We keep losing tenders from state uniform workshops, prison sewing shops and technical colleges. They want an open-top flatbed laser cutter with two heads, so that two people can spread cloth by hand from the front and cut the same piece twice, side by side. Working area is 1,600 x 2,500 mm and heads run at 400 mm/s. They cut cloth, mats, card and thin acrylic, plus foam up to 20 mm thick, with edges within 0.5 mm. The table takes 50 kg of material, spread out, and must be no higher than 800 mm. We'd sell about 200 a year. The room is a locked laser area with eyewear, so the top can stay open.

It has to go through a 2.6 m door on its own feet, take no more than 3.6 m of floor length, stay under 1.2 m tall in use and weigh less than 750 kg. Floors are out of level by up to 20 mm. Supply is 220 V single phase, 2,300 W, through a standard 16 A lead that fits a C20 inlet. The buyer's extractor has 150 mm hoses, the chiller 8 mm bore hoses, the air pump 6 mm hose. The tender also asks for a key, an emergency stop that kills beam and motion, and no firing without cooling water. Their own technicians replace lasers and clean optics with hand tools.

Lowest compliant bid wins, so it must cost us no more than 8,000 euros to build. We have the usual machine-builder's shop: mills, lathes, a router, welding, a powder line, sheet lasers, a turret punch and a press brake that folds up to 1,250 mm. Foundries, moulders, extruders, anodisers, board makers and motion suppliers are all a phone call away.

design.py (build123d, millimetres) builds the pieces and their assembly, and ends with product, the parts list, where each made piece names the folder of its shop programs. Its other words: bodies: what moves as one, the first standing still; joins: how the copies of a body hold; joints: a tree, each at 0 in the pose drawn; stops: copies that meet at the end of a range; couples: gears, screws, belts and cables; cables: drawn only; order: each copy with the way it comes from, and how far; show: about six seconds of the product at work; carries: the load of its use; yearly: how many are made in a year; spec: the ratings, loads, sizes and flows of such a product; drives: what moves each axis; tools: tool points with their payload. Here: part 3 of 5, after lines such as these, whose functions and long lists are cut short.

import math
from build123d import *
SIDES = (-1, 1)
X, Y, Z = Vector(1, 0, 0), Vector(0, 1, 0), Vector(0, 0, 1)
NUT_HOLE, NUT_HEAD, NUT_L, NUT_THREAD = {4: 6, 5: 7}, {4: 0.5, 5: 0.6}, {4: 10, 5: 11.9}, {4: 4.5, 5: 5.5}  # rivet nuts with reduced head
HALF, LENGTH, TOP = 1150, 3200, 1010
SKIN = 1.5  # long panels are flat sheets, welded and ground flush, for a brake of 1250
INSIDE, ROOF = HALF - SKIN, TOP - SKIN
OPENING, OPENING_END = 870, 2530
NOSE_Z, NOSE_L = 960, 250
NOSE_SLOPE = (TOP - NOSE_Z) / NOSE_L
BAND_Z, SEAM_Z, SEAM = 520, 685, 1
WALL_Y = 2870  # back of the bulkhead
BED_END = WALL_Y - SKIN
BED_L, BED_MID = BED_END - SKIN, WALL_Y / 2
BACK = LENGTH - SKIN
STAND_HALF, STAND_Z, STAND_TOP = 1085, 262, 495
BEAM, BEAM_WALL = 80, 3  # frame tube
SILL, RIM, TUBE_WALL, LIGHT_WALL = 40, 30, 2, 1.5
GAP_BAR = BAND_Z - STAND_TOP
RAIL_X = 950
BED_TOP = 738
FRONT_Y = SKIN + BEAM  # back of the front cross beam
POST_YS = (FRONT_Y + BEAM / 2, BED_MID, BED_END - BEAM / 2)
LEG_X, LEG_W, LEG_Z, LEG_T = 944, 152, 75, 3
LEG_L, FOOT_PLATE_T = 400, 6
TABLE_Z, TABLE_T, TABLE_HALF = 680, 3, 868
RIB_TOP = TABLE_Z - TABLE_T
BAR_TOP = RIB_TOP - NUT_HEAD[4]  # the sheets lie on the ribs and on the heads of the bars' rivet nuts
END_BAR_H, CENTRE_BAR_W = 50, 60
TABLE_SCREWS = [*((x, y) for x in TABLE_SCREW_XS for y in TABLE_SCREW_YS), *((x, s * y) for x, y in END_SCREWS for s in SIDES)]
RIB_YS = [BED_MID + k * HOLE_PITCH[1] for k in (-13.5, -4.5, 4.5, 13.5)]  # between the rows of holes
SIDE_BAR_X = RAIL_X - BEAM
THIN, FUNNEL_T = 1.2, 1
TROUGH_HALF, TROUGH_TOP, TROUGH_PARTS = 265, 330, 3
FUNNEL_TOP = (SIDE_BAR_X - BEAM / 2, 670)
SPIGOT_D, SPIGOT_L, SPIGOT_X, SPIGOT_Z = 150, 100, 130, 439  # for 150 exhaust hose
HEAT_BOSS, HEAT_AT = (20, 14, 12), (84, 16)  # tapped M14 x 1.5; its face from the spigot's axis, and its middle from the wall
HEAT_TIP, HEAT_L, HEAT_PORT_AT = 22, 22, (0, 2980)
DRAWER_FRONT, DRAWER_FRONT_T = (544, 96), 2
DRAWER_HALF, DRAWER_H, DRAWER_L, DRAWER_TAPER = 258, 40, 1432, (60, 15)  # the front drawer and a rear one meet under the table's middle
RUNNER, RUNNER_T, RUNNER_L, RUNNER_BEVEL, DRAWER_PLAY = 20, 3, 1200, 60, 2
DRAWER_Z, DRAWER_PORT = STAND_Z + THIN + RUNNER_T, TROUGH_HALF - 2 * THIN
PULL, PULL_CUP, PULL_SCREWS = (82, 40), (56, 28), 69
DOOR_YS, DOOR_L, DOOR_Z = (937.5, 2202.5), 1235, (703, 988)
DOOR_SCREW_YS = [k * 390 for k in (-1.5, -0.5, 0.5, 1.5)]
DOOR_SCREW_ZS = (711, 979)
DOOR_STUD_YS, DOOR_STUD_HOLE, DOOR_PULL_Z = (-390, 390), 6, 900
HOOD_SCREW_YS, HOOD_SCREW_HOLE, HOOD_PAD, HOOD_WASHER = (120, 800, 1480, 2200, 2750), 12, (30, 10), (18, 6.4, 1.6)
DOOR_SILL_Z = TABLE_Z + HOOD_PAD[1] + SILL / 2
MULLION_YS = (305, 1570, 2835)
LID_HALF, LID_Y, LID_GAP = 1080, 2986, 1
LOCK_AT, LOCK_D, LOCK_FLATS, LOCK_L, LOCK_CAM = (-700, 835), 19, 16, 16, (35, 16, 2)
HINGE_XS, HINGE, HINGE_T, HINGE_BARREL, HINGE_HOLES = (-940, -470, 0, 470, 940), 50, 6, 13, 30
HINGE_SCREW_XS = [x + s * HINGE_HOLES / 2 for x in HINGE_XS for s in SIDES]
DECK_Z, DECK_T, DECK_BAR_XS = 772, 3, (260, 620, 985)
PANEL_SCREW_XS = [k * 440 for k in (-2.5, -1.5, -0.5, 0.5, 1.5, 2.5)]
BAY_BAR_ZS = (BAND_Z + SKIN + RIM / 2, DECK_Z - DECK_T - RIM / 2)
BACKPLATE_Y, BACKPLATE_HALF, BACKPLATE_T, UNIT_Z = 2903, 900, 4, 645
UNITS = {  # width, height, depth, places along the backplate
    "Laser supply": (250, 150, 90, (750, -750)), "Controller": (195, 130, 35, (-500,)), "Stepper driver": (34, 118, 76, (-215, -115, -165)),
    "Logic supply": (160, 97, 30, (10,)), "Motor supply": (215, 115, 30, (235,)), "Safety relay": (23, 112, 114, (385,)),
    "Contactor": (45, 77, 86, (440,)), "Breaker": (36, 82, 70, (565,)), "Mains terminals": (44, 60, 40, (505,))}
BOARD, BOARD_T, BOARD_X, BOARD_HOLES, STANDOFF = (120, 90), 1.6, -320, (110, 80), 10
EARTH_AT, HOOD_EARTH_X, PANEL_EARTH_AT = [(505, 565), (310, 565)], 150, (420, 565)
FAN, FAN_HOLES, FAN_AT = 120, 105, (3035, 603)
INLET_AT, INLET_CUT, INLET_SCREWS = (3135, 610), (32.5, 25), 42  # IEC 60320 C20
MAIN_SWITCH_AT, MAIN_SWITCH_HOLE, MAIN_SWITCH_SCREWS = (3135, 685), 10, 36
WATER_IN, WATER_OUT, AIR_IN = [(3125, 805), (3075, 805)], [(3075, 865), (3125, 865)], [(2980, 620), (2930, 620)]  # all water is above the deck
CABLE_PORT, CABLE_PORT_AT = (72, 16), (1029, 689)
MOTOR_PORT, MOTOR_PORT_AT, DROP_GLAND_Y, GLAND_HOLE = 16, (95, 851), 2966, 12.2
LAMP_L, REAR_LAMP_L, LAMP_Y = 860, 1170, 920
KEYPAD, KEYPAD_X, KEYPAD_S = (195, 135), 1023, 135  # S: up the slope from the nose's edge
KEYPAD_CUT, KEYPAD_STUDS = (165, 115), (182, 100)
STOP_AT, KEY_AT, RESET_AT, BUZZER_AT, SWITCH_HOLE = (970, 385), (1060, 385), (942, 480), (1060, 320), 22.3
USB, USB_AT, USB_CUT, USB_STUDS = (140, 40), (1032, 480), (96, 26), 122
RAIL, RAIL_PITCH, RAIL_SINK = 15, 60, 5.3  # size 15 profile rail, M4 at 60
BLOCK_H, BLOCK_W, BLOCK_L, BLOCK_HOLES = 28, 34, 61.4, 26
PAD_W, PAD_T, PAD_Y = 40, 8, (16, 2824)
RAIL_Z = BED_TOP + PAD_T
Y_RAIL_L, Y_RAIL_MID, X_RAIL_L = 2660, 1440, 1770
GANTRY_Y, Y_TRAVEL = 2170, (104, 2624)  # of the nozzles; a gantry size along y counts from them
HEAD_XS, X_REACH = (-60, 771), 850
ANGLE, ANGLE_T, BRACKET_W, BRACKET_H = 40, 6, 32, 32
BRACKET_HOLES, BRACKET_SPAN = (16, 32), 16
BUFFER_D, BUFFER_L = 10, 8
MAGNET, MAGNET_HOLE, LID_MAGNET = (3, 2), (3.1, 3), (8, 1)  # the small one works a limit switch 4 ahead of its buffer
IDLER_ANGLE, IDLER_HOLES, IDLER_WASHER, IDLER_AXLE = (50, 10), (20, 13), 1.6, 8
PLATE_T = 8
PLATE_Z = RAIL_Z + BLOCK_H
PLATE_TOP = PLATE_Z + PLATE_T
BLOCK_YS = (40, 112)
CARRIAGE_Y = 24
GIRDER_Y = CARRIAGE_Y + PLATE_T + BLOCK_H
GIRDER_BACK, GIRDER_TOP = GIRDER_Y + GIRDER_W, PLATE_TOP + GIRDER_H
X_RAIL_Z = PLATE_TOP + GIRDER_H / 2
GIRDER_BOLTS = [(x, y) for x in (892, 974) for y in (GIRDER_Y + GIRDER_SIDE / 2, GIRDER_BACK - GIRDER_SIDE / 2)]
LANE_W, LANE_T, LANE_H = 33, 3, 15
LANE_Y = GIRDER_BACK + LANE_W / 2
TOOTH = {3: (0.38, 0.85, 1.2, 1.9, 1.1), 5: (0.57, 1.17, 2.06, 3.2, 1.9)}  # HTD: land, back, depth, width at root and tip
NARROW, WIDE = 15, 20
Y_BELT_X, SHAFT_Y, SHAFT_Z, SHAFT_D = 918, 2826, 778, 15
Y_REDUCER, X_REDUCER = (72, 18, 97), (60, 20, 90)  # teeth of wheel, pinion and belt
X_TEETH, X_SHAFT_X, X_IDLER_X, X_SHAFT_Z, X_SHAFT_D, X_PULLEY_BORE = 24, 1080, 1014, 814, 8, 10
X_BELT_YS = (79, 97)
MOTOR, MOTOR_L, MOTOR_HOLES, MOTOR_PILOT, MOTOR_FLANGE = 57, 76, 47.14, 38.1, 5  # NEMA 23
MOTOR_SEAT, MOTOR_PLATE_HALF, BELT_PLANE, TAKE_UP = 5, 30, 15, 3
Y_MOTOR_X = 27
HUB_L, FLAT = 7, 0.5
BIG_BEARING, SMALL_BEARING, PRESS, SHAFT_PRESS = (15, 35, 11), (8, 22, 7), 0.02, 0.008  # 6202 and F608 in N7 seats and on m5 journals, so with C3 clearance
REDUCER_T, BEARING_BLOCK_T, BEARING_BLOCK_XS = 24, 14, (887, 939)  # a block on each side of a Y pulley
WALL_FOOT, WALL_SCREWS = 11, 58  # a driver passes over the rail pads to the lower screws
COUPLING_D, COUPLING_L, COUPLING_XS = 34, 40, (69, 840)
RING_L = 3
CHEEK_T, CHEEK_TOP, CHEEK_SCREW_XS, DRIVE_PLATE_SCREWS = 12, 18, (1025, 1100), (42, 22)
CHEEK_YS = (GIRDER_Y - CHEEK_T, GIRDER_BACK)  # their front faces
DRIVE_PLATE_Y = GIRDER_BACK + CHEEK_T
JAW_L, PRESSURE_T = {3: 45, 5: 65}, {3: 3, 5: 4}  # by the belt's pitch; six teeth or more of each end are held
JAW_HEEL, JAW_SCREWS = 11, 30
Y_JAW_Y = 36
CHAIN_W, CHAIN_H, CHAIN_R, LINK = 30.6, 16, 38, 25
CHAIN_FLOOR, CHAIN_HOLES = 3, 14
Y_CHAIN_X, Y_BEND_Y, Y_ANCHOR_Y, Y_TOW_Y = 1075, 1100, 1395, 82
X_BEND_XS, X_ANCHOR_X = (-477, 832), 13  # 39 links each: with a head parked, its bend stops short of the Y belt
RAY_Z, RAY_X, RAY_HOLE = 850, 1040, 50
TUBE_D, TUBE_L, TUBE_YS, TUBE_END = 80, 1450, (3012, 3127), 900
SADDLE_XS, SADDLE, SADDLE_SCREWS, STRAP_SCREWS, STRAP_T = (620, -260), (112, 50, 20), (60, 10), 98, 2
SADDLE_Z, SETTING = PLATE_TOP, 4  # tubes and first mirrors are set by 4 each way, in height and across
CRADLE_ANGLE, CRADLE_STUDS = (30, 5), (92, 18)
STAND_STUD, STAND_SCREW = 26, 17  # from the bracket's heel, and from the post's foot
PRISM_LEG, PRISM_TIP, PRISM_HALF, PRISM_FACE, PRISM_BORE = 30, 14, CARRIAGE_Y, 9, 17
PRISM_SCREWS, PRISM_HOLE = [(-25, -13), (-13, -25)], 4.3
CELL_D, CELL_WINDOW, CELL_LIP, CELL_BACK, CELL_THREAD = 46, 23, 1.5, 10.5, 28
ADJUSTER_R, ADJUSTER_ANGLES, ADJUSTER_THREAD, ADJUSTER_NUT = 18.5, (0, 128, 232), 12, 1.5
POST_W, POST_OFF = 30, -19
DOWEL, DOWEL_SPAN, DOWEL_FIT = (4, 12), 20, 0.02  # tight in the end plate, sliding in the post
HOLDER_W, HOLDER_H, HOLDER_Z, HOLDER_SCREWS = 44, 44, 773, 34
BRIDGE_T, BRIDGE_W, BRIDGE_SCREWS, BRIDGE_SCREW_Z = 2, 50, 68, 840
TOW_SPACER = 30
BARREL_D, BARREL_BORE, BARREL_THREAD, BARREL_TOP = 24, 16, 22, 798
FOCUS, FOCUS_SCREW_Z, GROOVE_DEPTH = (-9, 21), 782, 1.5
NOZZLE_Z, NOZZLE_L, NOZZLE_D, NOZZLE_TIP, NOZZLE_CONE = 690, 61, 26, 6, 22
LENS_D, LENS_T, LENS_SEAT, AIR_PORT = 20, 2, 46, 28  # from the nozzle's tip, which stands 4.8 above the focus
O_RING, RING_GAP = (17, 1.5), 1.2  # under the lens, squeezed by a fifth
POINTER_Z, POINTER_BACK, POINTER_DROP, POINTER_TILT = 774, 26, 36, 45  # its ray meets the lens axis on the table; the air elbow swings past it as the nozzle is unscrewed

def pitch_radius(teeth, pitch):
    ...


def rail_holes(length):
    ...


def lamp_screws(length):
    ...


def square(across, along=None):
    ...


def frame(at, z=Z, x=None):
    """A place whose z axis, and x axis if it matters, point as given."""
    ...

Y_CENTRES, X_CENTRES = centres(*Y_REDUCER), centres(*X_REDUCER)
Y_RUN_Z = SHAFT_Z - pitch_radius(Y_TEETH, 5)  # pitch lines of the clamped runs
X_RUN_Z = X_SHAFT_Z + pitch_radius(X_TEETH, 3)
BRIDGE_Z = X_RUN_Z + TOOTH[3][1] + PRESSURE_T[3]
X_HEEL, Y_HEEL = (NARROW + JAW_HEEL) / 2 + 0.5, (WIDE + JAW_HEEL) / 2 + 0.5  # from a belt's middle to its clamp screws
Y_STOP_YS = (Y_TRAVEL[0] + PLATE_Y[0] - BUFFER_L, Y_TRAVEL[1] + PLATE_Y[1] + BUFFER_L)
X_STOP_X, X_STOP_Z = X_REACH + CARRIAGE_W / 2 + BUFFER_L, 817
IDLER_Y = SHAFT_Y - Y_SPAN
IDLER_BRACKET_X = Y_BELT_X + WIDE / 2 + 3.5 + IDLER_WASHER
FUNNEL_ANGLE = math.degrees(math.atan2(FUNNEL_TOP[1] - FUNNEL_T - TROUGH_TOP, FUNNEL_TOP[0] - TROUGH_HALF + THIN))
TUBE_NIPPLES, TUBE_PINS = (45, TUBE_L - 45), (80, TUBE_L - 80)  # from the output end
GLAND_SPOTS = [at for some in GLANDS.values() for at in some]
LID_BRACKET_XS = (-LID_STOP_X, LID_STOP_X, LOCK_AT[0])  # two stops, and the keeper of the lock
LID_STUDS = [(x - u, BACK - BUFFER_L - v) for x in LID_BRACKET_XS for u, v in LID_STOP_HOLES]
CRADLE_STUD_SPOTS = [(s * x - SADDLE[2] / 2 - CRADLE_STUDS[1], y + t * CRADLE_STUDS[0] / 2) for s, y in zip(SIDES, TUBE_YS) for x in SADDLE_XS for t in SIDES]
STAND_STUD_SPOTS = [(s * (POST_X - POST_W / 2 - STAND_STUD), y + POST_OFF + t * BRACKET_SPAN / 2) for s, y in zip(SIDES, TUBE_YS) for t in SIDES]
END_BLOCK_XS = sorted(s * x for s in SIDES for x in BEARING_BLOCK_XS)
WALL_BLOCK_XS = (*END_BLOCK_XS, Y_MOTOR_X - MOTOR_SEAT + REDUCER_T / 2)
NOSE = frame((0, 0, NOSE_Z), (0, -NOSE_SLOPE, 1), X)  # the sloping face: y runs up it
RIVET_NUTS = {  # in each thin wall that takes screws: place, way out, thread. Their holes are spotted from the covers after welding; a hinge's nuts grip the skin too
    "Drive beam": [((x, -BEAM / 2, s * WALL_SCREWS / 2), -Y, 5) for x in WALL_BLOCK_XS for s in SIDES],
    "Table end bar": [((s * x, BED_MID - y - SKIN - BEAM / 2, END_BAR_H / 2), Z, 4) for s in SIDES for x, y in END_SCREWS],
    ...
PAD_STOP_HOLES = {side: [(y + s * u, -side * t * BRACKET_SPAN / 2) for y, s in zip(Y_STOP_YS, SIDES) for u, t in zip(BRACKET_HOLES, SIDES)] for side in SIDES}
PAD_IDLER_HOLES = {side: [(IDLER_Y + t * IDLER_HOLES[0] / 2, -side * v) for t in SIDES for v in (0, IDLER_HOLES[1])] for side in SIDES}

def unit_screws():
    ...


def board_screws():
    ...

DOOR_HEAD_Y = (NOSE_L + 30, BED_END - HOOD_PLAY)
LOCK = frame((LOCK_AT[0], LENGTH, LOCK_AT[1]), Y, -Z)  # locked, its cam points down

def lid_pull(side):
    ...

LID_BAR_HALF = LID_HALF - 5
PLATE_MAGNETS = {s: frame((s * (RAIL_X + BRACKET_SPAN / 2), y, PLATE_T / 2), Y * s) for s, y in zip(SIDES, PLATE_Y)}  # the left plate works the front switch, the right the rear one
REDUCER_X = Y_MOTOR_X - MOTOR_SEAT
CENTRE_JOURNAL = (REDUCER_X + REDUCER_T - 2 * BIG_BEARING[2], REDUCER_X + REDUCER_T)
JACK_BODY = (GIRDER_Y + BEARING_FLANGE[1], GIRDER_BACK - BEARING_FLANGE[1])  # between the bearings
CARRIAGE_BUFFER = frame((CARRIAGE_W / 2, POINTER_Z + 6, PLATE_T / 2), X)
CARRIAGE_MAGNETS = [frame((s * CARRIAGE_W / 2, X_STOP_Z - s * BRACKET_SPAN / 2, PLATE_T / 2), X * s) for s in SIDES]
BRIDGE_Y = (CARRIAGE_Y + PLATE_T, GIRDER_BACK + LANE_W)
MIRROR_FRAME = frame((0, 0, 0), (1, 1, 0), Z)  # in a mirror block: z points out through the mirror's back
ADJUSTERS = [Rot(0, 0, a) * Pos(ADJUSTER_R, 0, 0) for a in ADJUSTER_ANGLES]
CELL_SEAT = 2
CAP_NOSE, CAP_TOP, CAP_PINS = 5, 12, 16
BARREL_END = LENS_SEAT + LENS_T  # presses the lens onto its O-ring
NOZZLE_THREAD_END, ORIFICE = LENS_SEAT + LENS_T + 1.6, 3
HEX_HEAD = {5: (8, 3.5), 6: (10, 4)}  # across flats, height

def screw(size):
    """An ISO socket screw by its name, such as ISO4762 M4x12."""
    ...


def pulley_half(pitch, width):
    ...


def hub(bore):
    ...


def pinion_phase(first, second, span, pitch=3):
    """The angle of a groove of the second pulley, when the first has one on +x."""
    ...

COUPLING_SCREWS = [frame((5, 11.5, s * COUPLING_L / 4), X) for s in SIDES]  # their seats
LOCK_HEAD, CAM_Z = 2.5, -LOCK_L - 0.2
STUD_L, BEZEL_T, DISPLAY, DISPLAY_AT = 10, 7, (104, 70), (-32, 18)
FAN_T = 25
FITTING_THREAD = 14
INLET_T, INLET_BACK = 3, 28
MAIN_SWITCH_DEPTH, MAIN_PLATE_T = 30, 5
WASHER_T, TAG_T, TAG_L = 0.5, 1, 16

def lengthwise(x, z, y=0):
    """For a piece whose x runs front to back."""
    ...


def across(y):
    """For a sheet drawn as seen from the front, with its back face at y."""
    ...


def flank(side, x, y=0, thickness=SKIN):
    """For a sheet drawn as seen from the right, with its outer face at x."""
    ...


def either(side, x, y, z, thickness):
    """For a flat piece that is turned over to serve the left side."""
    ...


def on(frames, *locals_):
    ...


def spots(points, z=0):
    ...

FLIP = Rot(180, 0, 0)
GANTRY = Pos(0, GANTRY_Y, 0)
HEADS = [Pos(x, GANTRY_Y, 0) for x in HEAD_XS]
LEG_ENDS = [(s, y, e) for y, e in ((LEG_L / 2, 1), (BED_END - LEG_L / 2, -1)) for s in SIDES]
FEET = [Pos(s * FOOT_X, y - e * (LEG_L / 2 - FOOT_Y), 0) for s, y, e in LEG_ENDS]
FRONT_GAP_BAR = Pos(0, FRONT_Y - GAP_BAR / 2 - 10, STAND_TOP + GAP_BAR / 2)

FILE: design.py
PADS = [lengthwise(s * RAIL_X, BED_TOP + PAD_T / 2) for s in SIDES]
DOOR_BAR_X, DOOR_SILL_X = (INSIDE - NUT_HEAD[4] - w / 2 for w in (SILL, RIM))
HOOD_FEET = [Pos(s * DOOR_SILL_X, y, 0) for s in SIDES for y in HOOD_SCREW_YS]
TABLE_SHEETS = [Pos(0, BED_MID, RIB_TOP) * Rot(0, 0, 90 - 90 * s) for s in SIDES]
DOORS = [(s, y) for s in SIDES for y in DOOR_YS]
HINGES = [Pos(x, LID_Y, TOP + NUT_HEAD[5] + HINGE_BARREL / 2) for x in HINGE_XS]
LID_BAR = Pos(0, LID_Y + HINGE_HOLES / 2, ROOF - GAP_BAR / 2)
DRAWERS = [Pos(), Pos(0, WALL_Y, 0) * Rot(0, 0, 180)]  # front, rear
DRAWER_FACES = on(DRAWERS, frame((0, 0, STAND_Z + DRAWER_FRONT[1] / 2), -Y, X))
REAR_BEAM = Pos(0, BED_END + BEAM / 2, STAND_Z - 5 - BEAM / 2)  # under the rear drawer
SPIGOTS = [frame((s * SPIGOT_X, WALL_Y, SPIGOT_Z), Y, X * -s) for s in SIDES]  # their x points to the machine's middle
PULLS = [*on(DRAWER_FACES, Pos(0, 0, DRAWER_FRONT_T)), *map(lid_pull, SIDES), *(frame((s * HALF, y, DOOR_PULL_Z), X * s, Y * s) for s, y in DOORS)]
PULL_HOLES = spots([(s * PULL_SCREWS / 2, 0) for s in SIDES])
LAMP_Z = ROOF - RIM - NUT_HEAD[4]
LAMPS = [*(lengthwise(s * (OPENING + RIM / 2), LAMP_Z, LAMP_Y) for s in SIDES), Pos(0, OPENING_END + RIM / 2, LAMP_Z)]
KEYPAD_AT, USB_PLACE = NOSE * Pos(KEYPAD_X, KEYPAD_S), Pos(*USB_AT, TOP)
SWITCHES = spots([STOP_AT, KEY_AT, RESET_AT, BUZZER_AT], TOP)

Y_RAILS = [lengthwise(s * RAIL_X, RAIL_Z, Y_RAIL_MID) for s in SIDES]
Y_BLOCKS = [lengthwise(s * RAIL_X, RAIL_Z, GANTRY_Y + y) for s in SIDES for y in BLOCK_YS]
X_RAIL = GANTRY * frame((0, GIRDER_Y, X_RAIL_Z), -Y, X)
X_BLOCKS = [X_RAIL * Pos(x, 0, 0) for x in HEAD_XS]
STOPS = [*(Pos(s * RAIL_X, y, RAIL_Z) * Rot(0, 0, 90 - 90 * e) for s in SIDES for y, e in zip(Y_STOP_YS, SIDES)),
         *(GANTRY * frame((s * X_STOP_X, GIRDER_Y, X_STOP_Z), -Y, Z * -s) for s in SIDES), *(Pos(x, BACK - BUFFER_L, DECK_Z) * Rot(0, 0, 180) for x in LID_BRACKET_XS)]
LIMITS = on([STOPS[k] for k in (0, 3, 4, 5, 6, 7)], frame((BRACKET_SPAN / 2, 0, BRACKET_H), -Y))

# The three belt reducers, X1, X2 and Y: the wheel at the origin, its hub toward +z, the motor along +x
REDUCERS = [*(GANTRY * frame((s * X_SHAFT_X, DRIVE_PLATE_Y + BELT_PLANE, X_SHAFT_Z), Y, Z) for s in SIDES), frame((Y_MOTOR_X - BELT_PLANE, SHAFT_Y, SHAFT_Z), -X, Z)]
SPANS = [(X_REDUCER, X_CENTRES), (X_REDUCER, X_CENTRES), (Y_REDUCER, Y_CENTRES)]
MOTORS = [at * Pos(span, 0, -BELT_PLANE) * Rot(0, 0, turn) for at, (_, span), turn in zip(REDUCERS, SPANS, (0, 180, 0))]
ROTORS = [at * Pos(span, 0, -BELT_PLANE) * Rot(0, 0, pinion_phase(*teeth[:2], span)) for at, (teeth, span) in zip(REDUCERS, SPANS)]
PINIONS = on(ROTORS, Pos(0, 0, BELT_PLANE))
JACKS = [GANTRY * frame((s * X_SHAFT_X, 0, X_SHAFT_Z), Y, Z) for s in SIDES]
DRIVE_PLATES = [GANTRY * frame((s * X_SHAFT_X, DRIVE_PLATE_Y, X_SHAFT_Z), Y, -X) for s in SIDES]
X_PULLEYS = [at * Pos(0, 0, y) * Rot(90 - 90 * s, 0, 0) for at, y, s in zip(JACKS, X_BELT_YS, SIDES)]
X_IDLERS = [GANTRY * frame((-s * X_IDLER_X, y, X_SHAFT_Z), -Y, Z) for s, y in zip(SIDES, X_BELT_YS)]
X_AXLES = [GANTRY * frame((s * X_IDLER_X, 0, X_SHAFT_Z), Y) for s in SIDES]
CROSS = [frame((0, SHAFT_Y, SHAFT_Z), X * s, Z) for s in SIDES]
Y_PULLEYS = on(CROSS, Pos(0, 0, Y_BELT_X) * FLIP)
Y_IDLERS = [frame((s * Y_BELT_X, IDLER_Y, SHAFT_Z), X * -s, Z) for s in SIDES]
COUPLINGS = [at * Pos(0, 0, x) * Rot(0, 0, 90 * s) for at, s in zip(CROSS, SIDES) for x in COUPLING_XS]  # their screws face the front
BIG_BEARINGS = [CROSS[1] * Pos(0, 0, x) for x in (*(REDUCER_X + REDUCER_T - k * BIG_BEARING[2] for k in (2, 1)), *(x + BEARING_BLOCK_T / 2 - BIG_BEARING[2] for x in END_BLOCK_XS))]
SMALL_BEARINGS = on(JACKS, Pos(0, 0, JACK_BODY[0]) * FLIP, Pos(0, 0, JACK_BODY[1]))
X_JAWS = [at * Pos(0, y, X_RUN_Z + TOOTH[3][1]) * Rot(0, 0, 90 + 90 * s) for at, y, s in zip(HEADS, X_BELT_YS, SIDES)]
Y_JAWS = [GANTRY * frame((s * Y_BELT_X, Y_JAW_Y, Y_RUN_Z - TOOTH[5][1]), -Z, Y * s) for s in SIDES]
X_IDLER_HALF, Y_IDLER_HALF = pulley_half(3, NARROW) + 1, pulley_half(5, WIDE) + 1
IDLER_SPACERS = [GIRDER_BACK - y - X_IDLER_HALF for y in X_BELT_YS]  # long, short: one on each side of an idler fills the room between the cheeks

BEND = CHAIN_R + CHAIN_H / 2
Y_BENDS = [lengthwise(s * Y_CHAIN_X, TABLE_Z + TUBE_WALL + BEND, Y_BEND_Y) for s in SIDES]
X_BENDS = [GANTRY * Pos(x, LANE_Y, PLATE_TOP + LANE_T + BEND) * Rot(0, 0, 90 + 90 * s) for x, s in zip(X_BEND_XS, SIDES)]
Y_ANCHORS = [lengthwise(s * Y_CHAIN_X, TABLE_Z + TUBE_WALL + NUT_HEAD[4], Y_ANCHOR_Y) for s in SIDES]
Y_TOWS = [lengthwise(s * Y_CHAIN_X, PLATE_Z, GANTRY_Y + Y_TOW_Y) * FLIP for s in SIDES]
X_ANCHORS = [GANTRY * Pos(s * X_ANCHOR_X, LANE_Y, PLATE_TOP + LANE_T) for s in SIDES]
X_TOWS = on(HEADS, Pos(0, LANE_Y, BRIDGE_Z + BRIDGE_T + TOW_SPACER))
CHAIN_SCREWS = spots([(0, s * CHAIN_HOLES / 2) for s in SIDES], CHAIN_FLOOR)

# The mirrors: two beyond the tubes' output ends, two on the gantry, two on the heads
PRISMS = [*(Pos(s * RAY_X, y, RAY_Z) * Rot(0, 0, turn) for s, y, turn in zip(SIDES, TUBE_YS, (90, 0))),
          *(Pos(s * RAY_X, GANTRY_Y, RAY_Z) * Rot(0, 0, turn) for s, turn in zip(SIDES, (180, -90))),
          *(at * Pos(0, 0, RAY_Z) * Rot(90, 0, 0) * Rot(0, 0, turn) for at, turn in zip(HEADS, (0, 90)))]
CELLS = on(PRISMS, MIRROR_FRAME)
MIRROR_POSTS = [Pos(*tuple((at * Pos(POST_OFF, POST_OFF)).position)[:2], PLATE_TOP) * Rot(0, 0, 90 - 90 * s) for at, s in zip(PRISMS, 2 * SIDES)]
TIPS = on(HEADS, Pos(0, 0, NOZZLE_Z))
NOZZLES = [at * Rot(0, 0, 90 + 90 * s) for at, s in zip(TIPS, SIDES)]
CARRIAGES = on(HEADS, across(CARRIAGE_Y + PLATE_T))
SADDLES = [frame((s * x, y, SADDLE_Z), X, Y) for s, y in zip(SIDES, TUBE_YS) for x in SADDLE_XS]
SADDLE_HOLES = on(SADDLES, *spots([(s * SADDLE_SCREWS[0] / 2, SADDLE_SCREWS[1]) for s in SIDES]))
TUBES = [frame((s * TUBE_END, y, RAY_Z), X * -s, Z) for s, y in zip(SIDES, TUBE_YS)]

BACKPLATE = frame((0, BACKPLATE_Y, 0), Y, -X)


def on_backplate(points, height=0):
    return [BACKPLATE * Pos(-x, z, height) for x, z in points]


def through_end(side, points):
    return [frame((side * HALF, y, z), X * side) for y, z in points]


FAN_PLACE = frame((INSIDE, *FAN_AT), -X, Y)
FITTINGS = through_end(-1, [*WATER_OUT, *WATER_IN, *AIR_IN])  # the flow switches are the returns, so that a leak anywhere stops the beam
INLET, MAIN_SWITCH = frame((HALF, *INLET_AT), X, Y), frame((HALF, *MAIN_SWITCH_AT), X, Y)
INLET_HOLES = on([INLET], *spots([(s * INLET_SCREWS / 2, 0) for s in SIDES]))
# Earth studs, on seats left bare: the supply's own and one for the bonds on the backplate, then hood, lid and rear panel; the first three carry two tags
EARTH_STUDS = [*on_backplate(EARTH_AT), *(frame((HOOD_EARTH_X, LID_Y + s * HINGE_HOLES / 2, ROOF - h - NUT_HEAD[4]), -Z, -X) for s, h in zip(SIDES, (RIM, GAP_BAR))),
               frame((PANEL_EARTH_AT[0], BACK, PANEL_EARTH_AT[1]), -Y, -X)]


def set_screws(pulleys, pitch, width, bore):
    return on(pulleys, frame((bore / 2 - FLAT + 5, 0, pulley_half(pitch, width) + HUB_L / 2), X))


PLACES = {
    "Foot plate": [frame((s * LEG_X, y, LEG_Z + FOOT_PLATE_T / 2), Z * s * e, X * s) * Pos(0, 0, -FOOT_PLATE_T / 2) for s, y, e in LEG_ENDS],
    "Leg plate": [frame((s * LEG_X, y, STAND_Z - LEG_T), Z, X * s) for s, y, _ in LEG_ENDS],
    "Leg shell": [Pos(s * LEG_X, y, LEG_Z + FOOT_PLATE_T) * Rot(0, 0, 90 - 90 * s) for s, y, _ in LEG_ENDS],
    "Leg side": [frame((s * (LEG_X - LEG_W / 2), y, LEG_Z + FOOT_PLATE_T), X * s, Y * s) for s, y, _ in LEG_ENDS],
    "Weld nut": on(FEET, Pos(0, 0, LEG_Z + FOOT_PLATE_T)),
    "Foot": FEET,
    "Foot nut": on(FEET, Pos(0, 0, LEG_Z) * FLIP),
    "Stand beam": [lengthwise(s * RAIL_X, STAND_Z + BEAM / 2) for s in SIDES],
    "Post": [frame((s * RAIL_X, y, 0), Y, Z) for s in SIDES for y in POST_YS],
    "Cross beam": [Pos(0, FRONT_Y - BEAM / 2, STAND_TOP - BEAM / 2), REAR_BEAM],
    "Bed beam": [lengthwise(s * RAIL_X, BED_TOP - BEAM / 2) for s in SIDES],
    "Drive beam": [Pos(0, WALL_Y + BEAM / 2, BED_TOP + BEAM / 2)],
    "Bulkhead": [across(WALL_Y)],
    "Housing wall": [across(WALL_Y) * either(s, 0, 0, 0, SKIN) for s in SIDES],
    "Trough": [Pos(0, SKIN + k * BED_L / TROUGH_PARTS, STAND_Z) for k in range(TROUGH_PARTS)],
    "Trough cap": [Pos(0, 0, TROUGH_TOP)],
    "Runner": on(DRAWERS, *[frame((s * x, SKIN + RUNNER_L / 2, z), Z * up, Y * s * up) for s in SIDES
                            for x, z, up in ((DRAWER_PORT, DRAWER_Z - RUNNER_T, 1), (TROUGH_HALF - THIN, DRAWER_Z + DRAWER_H + DRAWER_PLAY + RUNNER_T, -1))]),
    "Funnel front": [across(FRONT_Y + THIN)],
    "Funnel sheet": [Pos(s * FUNNEL_TOP[0], 0, FUNNEL_TOP[1] - FUNNEL_T) * Rot(0, -s * FUNNEL_ANGLE, 0) * either(s, 0, 0, 0, FUNNEL_T) for s in SIDES],
    "Spigot": SPIGOTS,
    "Heat boss": on(SPIGOTS, frame((HEAT_AT[0] - HEAT_BOSS[2], 0, HEAT_AT[1]), X)),
    "Heat switch": on(SPIGOTS, frame((HEAT_AT[0], 0, HEAT_AT[1]), X)),
    "Table side bar": [frame((s * SIDE_BAR_X, BED_MID, BAR_TOP - SILL / 2), Z, Y * s) for s in SIDES],
    "Table end bar": [Pos(0, BED_MID + s * (BED_L - BEAM) / 2, BAR_TOP - END_BAR_H / 2) * Rot(0, 0, 90 + 90 * s) for s in SIDES],
    "Table centre bar": [lengthwise(0, BAR_TOP - SILL / 2, BED_MID)],
    "Table rib": [frame((0, y, RIB_TOP - SILL / 2), Z, X * s) for s in SIDES for y in RIB_YS],
    "Ledge": [lengthwise(s * (STAND_HALF - SKIN - SILL / 2), STAND_TOP - SILL / 2) for s in SIDES],
    "Gap bar": [lengthwise(s * (STAND_HALF - SKIN - SILL + GAP_BAR / 2 + 3), STAND_TOP + GAP_BAR / 2) for s in SIDES],
    "Front gap bar": [FRONT_GAP_BAR],
    "Front skirt": [across(SKIN)],
    "Side skirt": [flank(s, STAND_HALF) for s in SIDES],
    "Side floor": [either(s, 0, 0, z, THIN) for z in (BAND_Z, TABLE_Z - THIN) for s in SIDES],
    "Side band": [flank(s, HALF) for s in SIDES],
    "Front band": [across(SKIN)],
    "Sill": [lengthwise(s * (OPENING + SILL / 2), TABLE_Z + SILL / 2) for s in SIDES],
    "Hood pad": on(HOOD_FEET, Pos(0, 0, TABLE_Z + HOOD_PAD[1] / 2)),
    "Rail pad": PADS,
    "Chain tray": [lengthwise(s * Y_CHAIN_X, TABLE_Z) for s in SIDES],
    "Bay floor": [Pos(0, 0, BAND_Z)],
    "Backplate": [across(BACKPLATE_Y)],
    "Water end": [flank(-1, HALF)],
    "Mains end": [flank(1, HALF)],
    "Bay bar": [Pos(0, BACK - NUT_HEAD[4] - RIM / 2, z) for z in BAY_BAR_ZS],
    "Deck bar": [lengthwise(s * x, BAY_BAR_ZS[1]) for s in SIDES for x in DECK_BAR_XS],
    "Tube deck": [Pos(0, 0, DECK_Z - DECK_T)],
    "Deck kerb": [across(BACK - 1)],
    "Deck stud": spots(CRADLE_STUD_SPOTS + STAND_STUD_SPOTS, DECK_Z - DECK_T),
    "Lid stop stud": spots(LID_STUDS, DECK_Z - DECK_T),
    "Beam cap": [*(REAR_BEAM * frame((s * (STAND_HALF - SKIN), 0, 0), X * s, Y) for s in SIDES), *(frame((s * RAIL_X, WALL_Y + BEAM, BED_TOP - BEAM / 2), Y, X) for s in SIDES)],
    "Bar cap": [bar * frame((s * half, 0, 0), X * s, Y) for bar, half in ((FRONT_GAP_BAR, STAND_HALF - SKIN), (LID_BAR, LID_BAR_HALF)) for s in SIDES],
    "Head cap": [frame((s * DOOR_BAR_X, DOOR_HEAD_Y[0], ROOF - SILL / 2), -Y, X) for s in SIDES],
    "Oblong bush": [frame((s * CABLE_PORT_AT[0], WALL_Y, CABLE_PORT_AT[1]), Y, X) for s in SIDES],
    "Small bush": [frame((MOTOR_PORT_AT[0], WALL_Y, MOTOR_PORT_AT[1]), Y), frame((*HEAT_PORT_AT, BAND_Z), -Z)],
    "Gland": spots(GLAND_SPOTS, DECK_Z),
    "Gland nut": on(spots(GLAND_SPOTS, DECK_Z - DECK_T), FLIP),
    "Table sheet": TABLE_SHEETS,
    "Table screw": on(TABLE_SHEETS, *spots(TABLE_SCREWS, TABLE_T)),
    "Rear panel": [across(LENGTH)],
    "Panel screw": [frame((x, LENGTH, z), Y) for x in PANEL_SCREW_XS for z in BAY_BAR_ZS],

    "Left top": [Pos()],
    "Right top": [Pos()],
    "Rear top": [Pos(0, 0, ROOF)],
    "Rim rail": [lengthwise(s * (OPENING + RIM / 2), ROOF - RIM / 2) for s in SIDES],
    "Nose rail": [frame((s * (OPENING + RIM / 2), SKIN + RIM, NOSE_Z + (SKIN + RIM) * NOSE_SLOPE - (SKIN + RIM / 2) * math.hypot(1, NOSE_SLOPE)), (0, -NOSE_SLOPE, 1), (0, 1, NOSE_SLOPE)) for s in SIDES],
    "Nose post": [frame((s * (OPENING + RIM / 2), SKIN + RIM / 2, 0), Y, Z) for s in SIDES],
    "Rear rim": [Pos(0, OPENING_END + RIM / 2, ROOF - RIM / 2)],
    "Left door head": [lengthwise(-DOOR_BAR_X, ROOF - SILL / 2)],
    "Right door head": [lengthwise(DOOR_BAR_X, ROOF - SILL / 2)],
    "Left door sill": [lengthwise(-DOOR_SILL_X, DOOR_SILL_Z)],
    "Right door sill": [lengthwise(DOOR_SILL_X, DOOR_SILL_Z)],
    "Mullion": [frame((s * (INSIDE - RIM / 2), y, 0), Y, Z) for s in SIDES for y in MULLION_YS],
    "Hinge bar": [Pos(0, LID_Y - HINGE_HOLES / 2, ROOF - RIM / 2)],
    "Hood side": [flank(s, HALF) for s in SIDES],
    "Hood end": [flank(s, HALF) for s in SIDES],
    "Hood corner": [across(LENGTH) * either(s, 0, 0, 0, SKIN) for s in SIDES],
    "Hood washer": on(HOOD_FEET, Pos(0, 0, DOOR_SILL_Z + SILL / 2)),
    "Hood screw": on(HOOD_FEET, Pos(0, 0, DOOR_SILL_Z + SILL / 2 + HOOD_WASHER[2])),
    "Door": [flank(s, HALF, y) for s, y in DOORS],
    "Door stud": [frame((s * HALF, y + u, DOOR_SCREW_ZS[1]), X * -s) for s, y in DOORS for u in DOOR_STUD_YS],
    "Door screw": [frame((s * HALF, y + u, z), X * s) for s, y in DOORS for u in DOOR_SCREW_YS for z in DOOR_SCREW_ZS],
    "Left lid": [Pos()],
    "Right lid": [Pos()],
    "Lid bar": [LID_BAR],
    "Fixed leaf": HINGES,
    "Lid leaf": HINGES,

    "Hinge screw": [Pos(x, LID_Y + s * HINGE_HOLES / 2, TOP + NUT_HEAD[5] + HINGE_T) for s in SIDES for x in HINGE_SCREW_XS],
    "Lock barrel": [LOCK],
    "Lock plug": [LOCK],
    "Lock nut": [LOCK * Pos(0, 0, -SKIN) * FLIP],
    "Lock cam": [LOCK * Pos(0, 0, CAM_Z) * FLIP],
    "Cam screw": [LOCK * Pos(0, 0, CAM_Z - LOCK_CAM[2]) * FLIP],
    "Drawer pan": on(DRAWERS, *[Pos(0, DRAWER_L / 2, DRAWER_Z) * Rot(0, 0, turn) for turn in (180, 0)]),
    "Drawer back": on(DRAWERS, Pos(0, 0, DRAWER_Z) * across(DRAWER_L + THIN)),
    "Drawer front": DRAWER_FACES,
    "Drawer pull": PULLS[:2],
    "Lid pull": PULLS[2:4],
    "Door pull": PULLS[4:],
    "Pull screw": on(on(PULLS, *PULL_HOLES), Pos(0, 0, 2)),
    "Pull nut": [at * spot * Pos(0, 0, -t) * FLIP for at, t in zip(PULLS, 2 * [DRAWER_FRONT_T] + 6 * [SKIN]) for spot in PULL_HOLES],
    "Side lamp": LAMPS[:2],
    "Rear lamp": LAMPS[2:],
    "Lamp screw": [at * Pos(x, 0, -2) * FLIP for at, length in zip(LAMPS, (LAMP_L, LAMP_L, REAR_LAMP_L)) for x in lamp_screws(length)],
    "Keypad": [KEYPAD_AT],
    "Keypad display": [KEYPAD_AT],
    "USB panel": [USB_PLACE],
    "Panel nut": on([*on([KEYPAD_AT], *spots(square(*KEYPAD_STUDS))), *on([USB_PLACE], *spots([(s * USB_STUDS / 2, 0) for s in SIDES]))], Pos(0, 0, -SKIN) * FLIP),
    "Stop button": SWITCHES[:1],
    "Key switch": SWITCHES[1:2],
    "Reset button": SWITCHES[2:3],
    "Buzzer": SWITCHES[3:],
    "Switch nut": on(SWITCHES, Pos(0, 0, -SKIN) * FLIP),

    "Y rail": Y_RAILS,
    "X rail": [X_RAIL],
    "Rail screw": [*on(Y_RAILS, *[Pos(x, 0, RAIL - RAIL_SINK) for x in rail_holes(Y_RAIL_L)]), *on([X_RAIL], *[Pos(x, 0, RAIL - RAIL_SINK) for x in rail_holes(X_RAIL_L)])],
    "Rail block": [*Y_BLOCKS, *X_BLOCKS],
    "Block screw": on([*Y_BLOCKS, *X_BLOCKS], *spots(square(BLOCK_HOLES), BLOCK_H + PLATE_T - 4.4)),
    "Stop bracket": STOPS,
    "Idler bracket": [frame((s * IDLER_BRACKET_X, IDLER_Y, RAIL_Z), Z, Y * -s) for s in SIDES],
    "Idler bracket screw": [pad * at for pad, s in zip(PADS, SIDES) for at in spots(PAD_IDLER_HOLES[s], PAD_T / 2 + IDLER_ANGLE[1])],
    "Y tension screw": [frame((s * (IDLER_BRACKET_X + IDLER_ANGLE[1] / 2), IDLER_Y + IDLER_AXLE / 2 + 16, SHAFT_Z), Y, Z) for s in SIDES],
    "Bracket screw": [*(pad * at for pad, s in zip(PADS, SIDES) for at in spots(PAD_STOP_HOLES[s], PAD_T / 2 + ANGLE_T)),
                      *(GANTRY * frame((s * (X_STOP_X + u), GIRDER_Y - ANGLE_T, X_STOP_Z - BRACKET_SPAN / 2), -Y) for s in SIDES for u in BRACKET_HOLES)],
    "Lid stop nut": spots(LID_STUDS, DECK_Z + ANGLE_T),
    "Buffer": [*on(STOPS[:-1], frame((-BRACKET_SPAN / 2, 0, BRACKET_H), -Y)), CARRIAGES[0] * CARRIAGE_BUFFER],
    "Limit switch": LIMITS,
    "Limit switch nut": on(LIMITS, Pos(0, 0, -ANGLE_T) * FLIP),
    "Magnet": on([*on([GANTRY * Pos(0, 0, PLATE_Z)], *PLATE_MAGNETS.values()), *(at * spot for at, spot in zip(CARRIAGES, CARRIAGE_MAGNETS))], Pos(0, 0, -MAGNET[1])),
    "Lid magnet": on(LIMITS[4:], Pos(0, 0, BUFFER_L - LID_MAGNET[1])),

    "Motor": MOTORS,
    "Motor rotor": ROTORS,
    "Motor screw": on(MOTORS, *spots(square(MOTOR_HOLES), MOTOR_SEAT)),
    "Motor nut": on(MOTORS, *[at * FLIP for at in spots(square(MOTOR_HOLES), -MOTOR_FLANGE)]),
    "X pinion": PINIONS[:2],
    "Y pinion": PINIONS[2:],
    "Pinion screw": on(PINIONS, *[frame(way * (X_SHAFT_D / 2 - FLAT + 3), way) for way in (X, Y)]),
    "X wheel": REDUCERS[:2],
    "Y wheel": REDUCERS[2:],
    "X motor belt": REDUCERS[:2],
    "Y motor belt": REDUCERS[2:],
    "X pulley": X_PULLEYS,
    "Y pulley": Y_PULLEYS,
    "Pulley screw": [*set_screws(REDUCERS[:2], 3, NARROW, X_SHAFT_D), *set_screws(X_PULLEYS, 3, NARROW, X_PULLEY_BORE), *set_screws(REDUCERS[2:], 3, NARROW, SHAFT_D),
                     *set_screws(Y_PULLEYS, 5, WIDE, SHAFT_D)],
    "Reducer plate": [frame((REDUCER_X, SHAFT_Y, SHAFT_Z), X, Y)],
    "Bearing block": [frame((x - BEARING_BLOCK_T / 2, SHAFT_Y, SHAFT_Z), X, Y) for x in END_BLOCK_XS],
    "Wall screw": [frame((x, BED_END - WALL_FOOT, SHAFT_Z + s * WALL_SCREWS / 2), -Y) for x in WALL_BLOCK_XS for s in SIDES],
    "Shaft bearing outer": BIG_BEARINGS,
    "Shaft bearing inner": BIG_BEARINGS,
    "Centre stub": CROSS[1:],
    "End stub": CROSS,
    "Cross shaft": CROSS,
    "Shaft ring": [CROSS[1] * Pos(0, 0, x) for x in (CENTRE_JOURNAL[0] - RING_L, CENTRE_JOURNAL[1])],
    "Coupling": COUPLINGS,
    "Coupling screw": on(COUPLINGS, *COUPLING_SCREWS),
    "Y idler": Y_IDLERS,
    "Y idler race": Y_IDLERS,
    "Y idler screw": on(Y_IDLERS, Pos(0, 0, Y_IDLER_HALF)),
    "Y idler washer": on(Y_IDLERS, Pos(0, 0, -Y_IDLER_HALF - IDLER_WASHER)),
    "Y idler nut": on(Y_IDLERS, Pos(0, 0, -Y_IDLER_HALF - IDLER_WASHER - IDLER_ANGLE[1]) * FLIP),
    "Y belt": [frame((s * Y_BELT_X, SHAFT_Y, SHAFT_Z), X, -Y) for s in SIDES],
    "Y jaw": Y_JAWS,
    "Y pressure plate": Y_JAWS,
    "Y clamp screw": [GANTRY * Pos(s * (Y_BELT_X - Y_HEEL), Y_JAW_Y + t * JAW_SCREWS / 2, PLATE_TOP) for s in SIDES for t in SIDES],

    "Left end plate": [GANTRY * Pos(0, 0, PLATE_Z)],
    "Right end plate": [GANTRY * Pos(0, 0, PLATE_Z)],
    "Girder": [GANTRY],
    "Girder screw": [GANTRY * Pos(s * x, y, GIRDER_TOP) for s in SIDES for x, y in GIRDER_BOLTS],
    "Cheek": [GANTRY * frame((s * X_SHAFT_X, y + CHEEK_T * (s > 0), X_SHAFT_Z), Y * -s, X * s) for s in SIDES for y in CHEEK_YS],
    "Cheek screw": [GANTRY * Pos(s * x, y + CHEEK_T / 2, PLATE_Z) * FLIP for s in SIDES for x in CHEEK_SCREW_XS for y in CHEEK_YS],
    "Drive plate": DRIVE_PLATES,
    "Drive plate screw": on(DRIVE_PLATES, *spots(square(*DRIVE_PLATE_SCREWS), MOTOR_SEAT)),
    "Jack shaft": JACKS,
    "Jack bearing outer": SMALL_BEARINGS,
    "Jack bearing inner": SMALL_BEARINGS,
    "X idler": X_IDLERS,
    "X idler race": X_IDLERS,
    "Long idler spacer": [X_AXLES[0] * Pos(0, 0, GIRDER_Y), X_AXLES[1] * Pos(0, 0, GIRDER_BACK) * FLIP],
    "Short idler spacer": [X_AXLES[0] * Pos(0, 0, GIRDER_BACK) * FLIP, X_AXLES[1] * Pos(0, 0, GIRDER_Y)],
    "X idler screw": on(X_AXLES, Pos(0, 0, DRIVE_PLATE_Y)),
    "Idler nut": on(X_AXLES, Pos(0, 0, CHEEK_YS[0]) * FLIP),
    "X tension screw": [GANTRY * frame((s * (X_IDLER_X - IDLER_AXLE / 2 - 20), y + CHEEK_T / 2, X_SHAFT_Z), X * -s) for s in SIDES for y in CHEEK_YS],
    "X belt": [GANTRY * frame((s * X_SHAFT_X, y, X_SHAFT_Z), Y, X * -s) for s, y in zip(SIDES, X_BELT_YS)],
    "X jaw": X_JAWS,
    "X pressure plate": X_JAWS,
    "X clamp screw": on(X_JAWS, *spots([(t * JAW_SCREWS / 2, -X_HEEL) for t in SIDES], PRESSURE_T[3] + BRIDGE_T)),

    "Chain bend": [*Y_BENDS, *X_BENDS],
    "Chain end": [*Y_ANCHORS, *Y_TOWS, *X_ANCHORS, *X_TOWS],
    "Anchor screw": on(Y_ANCHORS, *CHAIN_SCREWS),
    "Lane screw": on(X_ANCHORS, *CHAIN_SCREWS),
    "Lane nut": on(on(X_ANCHORS, *CHAIN_SCREWS), Pos(0, 0, -CHAIN_FLOOR - LANE_T) * FLIP),
    "Tow nut": on(on(X_TOWS, *CHAIN_SCREWS), Pos(0, 0, -CHAIN_FLOOR - TOW_SPACER - BRIDGE_T) * FLIP),
    "Y tow screw": on(Y_TOWS, *CHAIN_SCREWS),
    "X tow screw": on(X_TOWS, *CHAIN_SCREWS),
    "Tow spacer": on(on(X_TOWS, *CHAIN_SCREWS), Pos(0, 0, -CHAIN_FLOOR - TOW_SPACER)),

    "Carriage": CARRIAGES,
    "Bridge": HEADS,
    "Bridge screw": on(HEADS, *[frame((s * BRIDGE_SCREWS / 2, BRIDGE_Y[0] + BRIDGE_T, BRIDGE_SCREW_Z), Y) for s in SIDES]),
    "Barrel holder": on(HEADS, Pos(0, 0, HOLDER_Z)),
    "Holder screw": on(HEADS, *[frame((s * HOLDER_SCREWS / 2, -CARRIAGE_Y, X_RAIL_Z), -Y) for s in SIDES]),
    "Focus screw": on(HEADS, frame((0, GROOVE_DEPTH - BARREL_D / 2 - 16, FOCUS_SCREW_Z), -Y)),
    "Lens barrel": TIPS,
    "Nozzle": NOZZLES,
    "Lens": on(TIPS, Pos(0, 0, LENS_SEAT)),
    "Lens ring": on(TIPS, Pos(0, 0, LENS_SEAT - RING_GAP / 2)),
    "Air elbow": on(NOZZLES, frame((NOZZLE_D / 2, 0, AIR_PORT), X, Z)),
    "Pointer": on(HEADS, Pos(0, BRIDGE_Y[0], POINTER_Z)),
    "Pointer screw": on(HEADS, frame((0, BRIDGE_Y[0] + 2, POINTER_Z), Y)),
    "Mirror post": MIRROR_POSTS,
    "Post screw": on(MIRROR_POSTS[2:], Pos(0, 0, -PLATE_T) * FLIP),
    "Post dowel": on(MIRROR_POSTS[2:], *spots([(0, s * DOWEL_SPAN / 2) for s in SIDES], -DOWEL[1] / 2)),
    "Stand bracket": on(MIRROR_POSTS[:2], frame((-POST_W / 2, 0, DECK_Z - PLATE_TOP), Z, Y)),
    "Stand screw": on(MIRROR_POSTS[:2], *[frame((-POST_W / 2 - ANGLE_T, s * BRACKET_SPAN / 2, STAND_SCREW), -X) for s in SIDES]),
    "Mirror block": PRISMS,
    "Mirror block screw": on(PRISMS, *spots(PRISM_SCREWS, PRISM_HALF)),
    "Adjuster nut": on(on(CELLS, *ADJUSTERS), Pos(0, 0, -PRISM_FACE)),
    "Mirror spring": on(on(CELLS, *ADJUSTERS), Pos(0, 0, ADJUSTER_NUT - PRISM_FACE)),
    "Mirror cell": CELLS,
    "Mirror": CELLS,
    "Mirror cap": CELLS,
    "Adjuster": on(on(CELLS, *ADJUSTERS), Pos(0, 0, CELL_BACK)),
    "Tube saddle": SADDLES,
    "Saddle jack": [Pos(at.position.X, at.position.Y, DECK_Z + HEX_HEAD[6][1]) * FLIP for at in SADDLES],
    "Cradle bracket": [frame((at.position.X - SADDLE[2] / 2, at.position.Y, DECK_Z), Z, Y) for at in SADDLES],
    "Saddle screw": on(SADDLE_HOLES, Pos(0, 0, SADDLE[2] / 2)),
    "Saddle nut": on(SADDLE_HOLES, Pos(0, 0, -SADDLE[2] / 2 - CRADLE_ANGLE[1]) * FLIP),
    "Deck nut": [*spots(CRADLE_STUD_SPOTS, DECK_Z + CRADLE_ANGLE[1]), *spots(STAND_STUD_SPOTS, DECK_Z + ANGLE_T)],
    "Laser tube": TUBES,
    "Anode boot": on(TUBES, frame((0, 0, TUBE_PINS[1]), X, Z)),
    "Tube strap": SADDLES,
    "Strap screw": on(SADDLES, *[frame((s * STRAP_SCREWS / 2, SADDLE[1] + STRAP_T, 0), Y) for s in SIDES]),

    **{name: on_backplate([(x, UNIT_Z) for x in xs]) for name, (_, _, _, xs) in UNITS.items()},
    "Unit screw": on_backplate(unit_screws(), 2),
    "Earth washer": EARTH_STUDS,
    "Earth tag": [*on(EARTH_STUDS, Pos(0, 0, WASHER_T)), *on(EARTH_STUDS[:3], Pos(0, 0, WASHER_T + TAG_T) * Rot(0, 0, 180))],
    "Earth screw": on(EARTH_STUDS[:2], Pos(0, 0, WASHER_T + 2 * TAG_T)),
    "Bond screw": [at * Pos(0, 0, WASHER_T + tags * TAG_T) for at, tags in zip(EARTH_STUDS[2:4], (2, 1))],
    "Panel bond screw": on(EARTH_STUDS[4:], Pos(0, 0, -SKIN) * FLIP),
    "Panel bond nut": on(EARTH_STUDS[4:], Pos(0, 0, WASHER_T + TAG_T)),
    "Standoff": on_backplate(board_screws()),
    "Interface board": on_backplate([(BOARD_X, UNIT_Z)], STANDOFF),
    "Board screw": on_backplate(board_screws(), STANDOFF + BOARD_T),
    "Fan": [FAN_PLACE],
    "Fan screw": on([FAN_PLACE], *[at * FLIP for at in spots(square(FAN_HOLES), -SKIN)]),
    "Fan nut": on([FAN_PLACE], *spots(square(FAN_HOLES), FAN_T)),
    "Flow switch": FITTINGS[:2],
    "Hose union": FITTINGS[2:4],
    "Air union": FITTINGS[4:],
    "Fitting nut": on(FITTINGS, Pos(0, 0, -SKIN) * FLIP),
    "Mains inlet": [INLET],
    "Main switch": [MAIN_SWITCH * Pos(0, 0, -SKIN)],
    "Main knob": [MAIN_SWITCH],
    "Main switch screw": on([MAIN_SWITCH], *spots(square(MAIN_SWITCH_SCREWS), MAIN_PLATE_T)),
    "Inlet screw": on(INLET_HOLES, Pos(0, 0, INLET_T)),
    "Inlet nut": on(INLET_HOLES, Pos(0, 0, -SKIN) * FLIP),
}
NUT_SEATS = {name: [(f"{host}-{k + 1}", at * frame(spot, way)) for host, nuts in RIVET_NUTS.items() for k, at in enumerate(PLACES[host]) for spot, way, thread in nuts if thread == d]
             for name, d in (("Small rivet nut", 4), ("Large rivet nut", 5))}
PLACES.update({name: [at for _, at in seats] for name, seats in NUT_SEATS.items()})

SCREWS = {  # those on the gantry and in the drives are set with thread locker
    "Table screw": "ISO10642 M4x16", "Panel screw": "ISO7380 M4x12", "Hood screw": "ISO4762 M6x50", "Door screw": "ISO7380 M4x12", "Hinge screw": "ISO10642 M5x20",
    "Pull screw": "ISO7380 M4x8", "Lamp screw": "ISO7380 M4x12", "Rail screw": "ISO4762 M4x16", "Block screw": "ISO4762 M4x8", "Bracket screw": "ISO4762 M4x12",
    "Motor screw": "ISO7380 M5x16", "Pulley screw": "ISO4026 M4x5", "Pinion screw": "ISO4026 M4x3", "Wall screw": "ISO4762 M5x25", "Coupling screw": "ISO4762 M5x16", "Y idler screw": "ISO7380 M8x50",
    "Y clamp screw": "ISO4762 M4x25", "Girder screw": "ISO4762 M5x45", "Cheek screw": "ISO4762 M5x16", "Drive plate screw": "ISO10642 M5x16", "X idler screw": "ISO4762 M8x90",
    "X tension screw": "ISO4026 M5x20", "X clamp screw": "ISO4762 M4x12", "Anchor screw": "ISO7380 M4x16", "Y tow screw": "ISO7380 M4x10", "X tow screw": "ISO7380 M4x40",
    "Lane screw": "ISO7380 M4x10", "Bridge screw": "ISO4762 M4x8", "Holder screw": "ISO4762 M4x55", "Pointer screw": "ISO4762 M4x8", "Post screw": "ISO4762 M5x16", "Stand screw": "ISO7380 M5x16",
    "Mirror block screw": "ISO4762 M4x55", "Saddle screw": "ISO4762 M5x35", "Strap screw": "ISO7380 M4x12", "Unit screw": "ISO7380 M4x6", "Earth screw": "ISO4762 M4x8", "Board screw": "ISO4762 M3x6",
    "Fan screw": "ISO7380 M4x35", "Idler bracket screw": "ISO4762 M5x16", "Bond screw": "ISO7380 M4x16", "Panel bond screw": "ISO7380 M4x8", "Inlet screw": "ISO10642 M3x8",
    "Main switch screw": "ISO7380 M4x12", "Cam screw": "ISO7380 M4x8"}


def placed(name, piece=None):
    piece = piece or screw(SCREWS[name])
    return [place * piece for place in PLACES[name]]


def copies(name, *numbers):
    """The names of a piece's copies: those numbered, or all."""
    return [f"{name}-{k}" for k in numbers or range(1, len(PLACES[name]) + 1)]


def every(*names):
    return [copy for name in names for copy in copies(name)]


def nth(k, *names, of=2):
    """The k-th of `of` equal shares of each piece's copies, counted from 0."""
    return [copy for name in names for copy in copies(name)[k * len(PLACES[name]) // of:(k + 1) * len(PLACES[name]) // of]]


def place(copy):
    name, _, number = copy.rpartition("-")
    return PLACES[name][int(number) - 1]


def point(at, *local):
    return (at * Pos(*local)).position


def axis(at, local=Z):
    return point(at, *local) - at.position


def xyz(vector):
    return [round(v, 4) + 0 for v in Vector(vector)]


# ---- Pieces ----

CREAM, BLUE, BLACK = "#dcded6 paint", "#4a78b8 paint", "black anodised aluminium"
PLANNED = {"Lens barrel": [(True, BARREL_THREAD, 1, (0, 0, BARREL_END + 2.25), (0, 0, NOZZLE_L - 2))], "Nozzle": [(False, BARREL_THREAD, 1, (0, 0, NOZZLE_L), (0, 0, NOZZLE_THREAD_END))],
           "Mirror cap": [(True, CELL_THREAD, 1, (0, 0, CAP_NOSE), (0, 0, CAP_TOP))], "Mirror cell": [(False, CELL_THREAD, 1, (0, 0, CELL_BACK), (0, 0, CELL_SEAT + 1.6))],
           "Heat boss": [(False, HEAT_BOSS[1], 1.5, (0, 0, HEAT_BOSS[2]), (0, 0, 0))]}


def threads(*rows):
    return {"threads": [{"male": male, "d": d, "pitch": pitch, "from": xyz(a), "to": xyz(b)} for male, d, pitch, a, b in rows]} if rows else {}


def made(material, finish, *names):
    return {name: {"folder": name.lower().replace(" ", "_"), "material": material, "finish": finish, **threads(*PLANNED.get(name, ()))} for name in names}


def bought(what, material, finish, grams, *rows, **more):
    return {"bought": what, "material": material, "finish": finish, "grams": grams, **threads(*rows), **more}


def bought_pulley(teeth, pitch, width, bore, grams):
    z = pulley_half(pitch, width) + HUB_L / 2
    return bought(f"timing pulley HTD {pitch}M, {teeth} teeth, {width} mm belt, bore {bore}", "aluminium 6061", "aluminium", grams, (False, 4, 0.7, (hub(bore) / 2, 0, z), (bore / 2, 0, z)))


def bought_pinion(teeth, grams):
    return bought(f"timing pulley HTD 3M, {teeth} teeth, {NARROW} mm belt, bore {X_SHAFT_D}, without hub", "aluminium 6061", "aluminium", grams,
                  *[(False, 4, 0.7, way * (pitch_radius(teeth, 3) - 1), way * X_SHAFT_D / 2) for way in (X, Y)])


def studs(points):
    return [(True, 4, 0.7, (*at, 0), (*at, -STUD_L)) for at in points]


M16_FINE, M22_FINE = (True, 16, 1.5, (0, 0, 0), (0, 0, -FITTING_THREAD)), (True, 22, 1.5, (0, 0, 0), (0, 0, -16))
MOTOR_NAME, HINGE_NAME = "NEMA 23 stepper motor, 57 x 76, shaft 8 with two flats, 1.9 N m, 2.8 A", "friction hinge 50 x 50, 2.5 N m, for M5"
KEYPAD_NAME, CHAIN_NAME = "laser controller keypad with 5 inch display, 5 V 2 W", "cable chain 10 x 24, radius 38"
LOCK_NAME, MAIN_SWITCH_NAME = "quarter-turn key lock M19 x 1, 16 long, with a screwed tongue 35", "two-pole rotary main switch 400 V 16 A, front 48 x 48"
PIECES = {
    **made("mild steel S235", CREAM, "Foot plate", "Leg plate", "Leg shell", "Leg side", "Stand beam", "Post", "Cross beam", "Bed beam", "Drive beam", "Runner", "Spigot", "Heat boss", "Table side bar",
           "Table end bar", "Table centre bar", "Table rib", "Ledge", "Gap bar", "Front gap bar", "Sill", "Left door sill", "Right door sill", "Rail pad", "Chain tray",
           "Hood pad", "Backplate", "Bay bar", "Deck bar", "Tube deck", "Rim rail", "Nose rail", "Nose post", "Rear rim", "Left door head", "Right door head", "Mullion", "Hinge bar"),
    **made("steel DC01", CREAM, "Bulkhead", "Housing wall", "Trough", "Trough cap", "Funnel front", "Funnel sheet", "Front skirt", "Side skirt", "Side floor", "Side band", "Front band",
           "Bay floor", "Water end", "Mains end", "Deck kerb", "Rear panel", "Left top", "Right top", "Rear top", "Hood side", "Hood end", "Hood corner", "Drawer pan", "Drawer back", "Drawer front"),
    **made("steel DC01", BLUE, "Door"),
    **made("aluminium 5052-H32", BLUE, "Left lid", "Right lid"),
    **made("aluminium 6063-T6", BLUE, "Lid bar"),
    **made("aluminium 5052-H32", "#f2f4f4 anodised aluminium", "Table sheet"),  # matt and undyed: the beam would burn paint
    **made("aluminium 6063-T6", BLACK, "Girder", "Stop bracket", "Idler bracket", "Stand bracket", "Cradle bracket"),
    **made("aluminium 6061-T6", BLACK, "Left end plate", "Right end plate", "Cheek", "Drive plate", "Reducer plate", "Bearing block", "X jaw", "Y jaw", "Carriage", "Barrel holder",
           "Lens barrel", "Nozzle", "Mirror post", "Mirror block", "Mirror cell"),
    **made("mild steel S235", "blackened steel", "X pressure plate", "Y pressure plate"),
    **made("steel DC01", "blackened steel", "Bridge"),
    **made("steel C45", "zinc steel", "Centre stub", "End stub", "Cross shaft"),
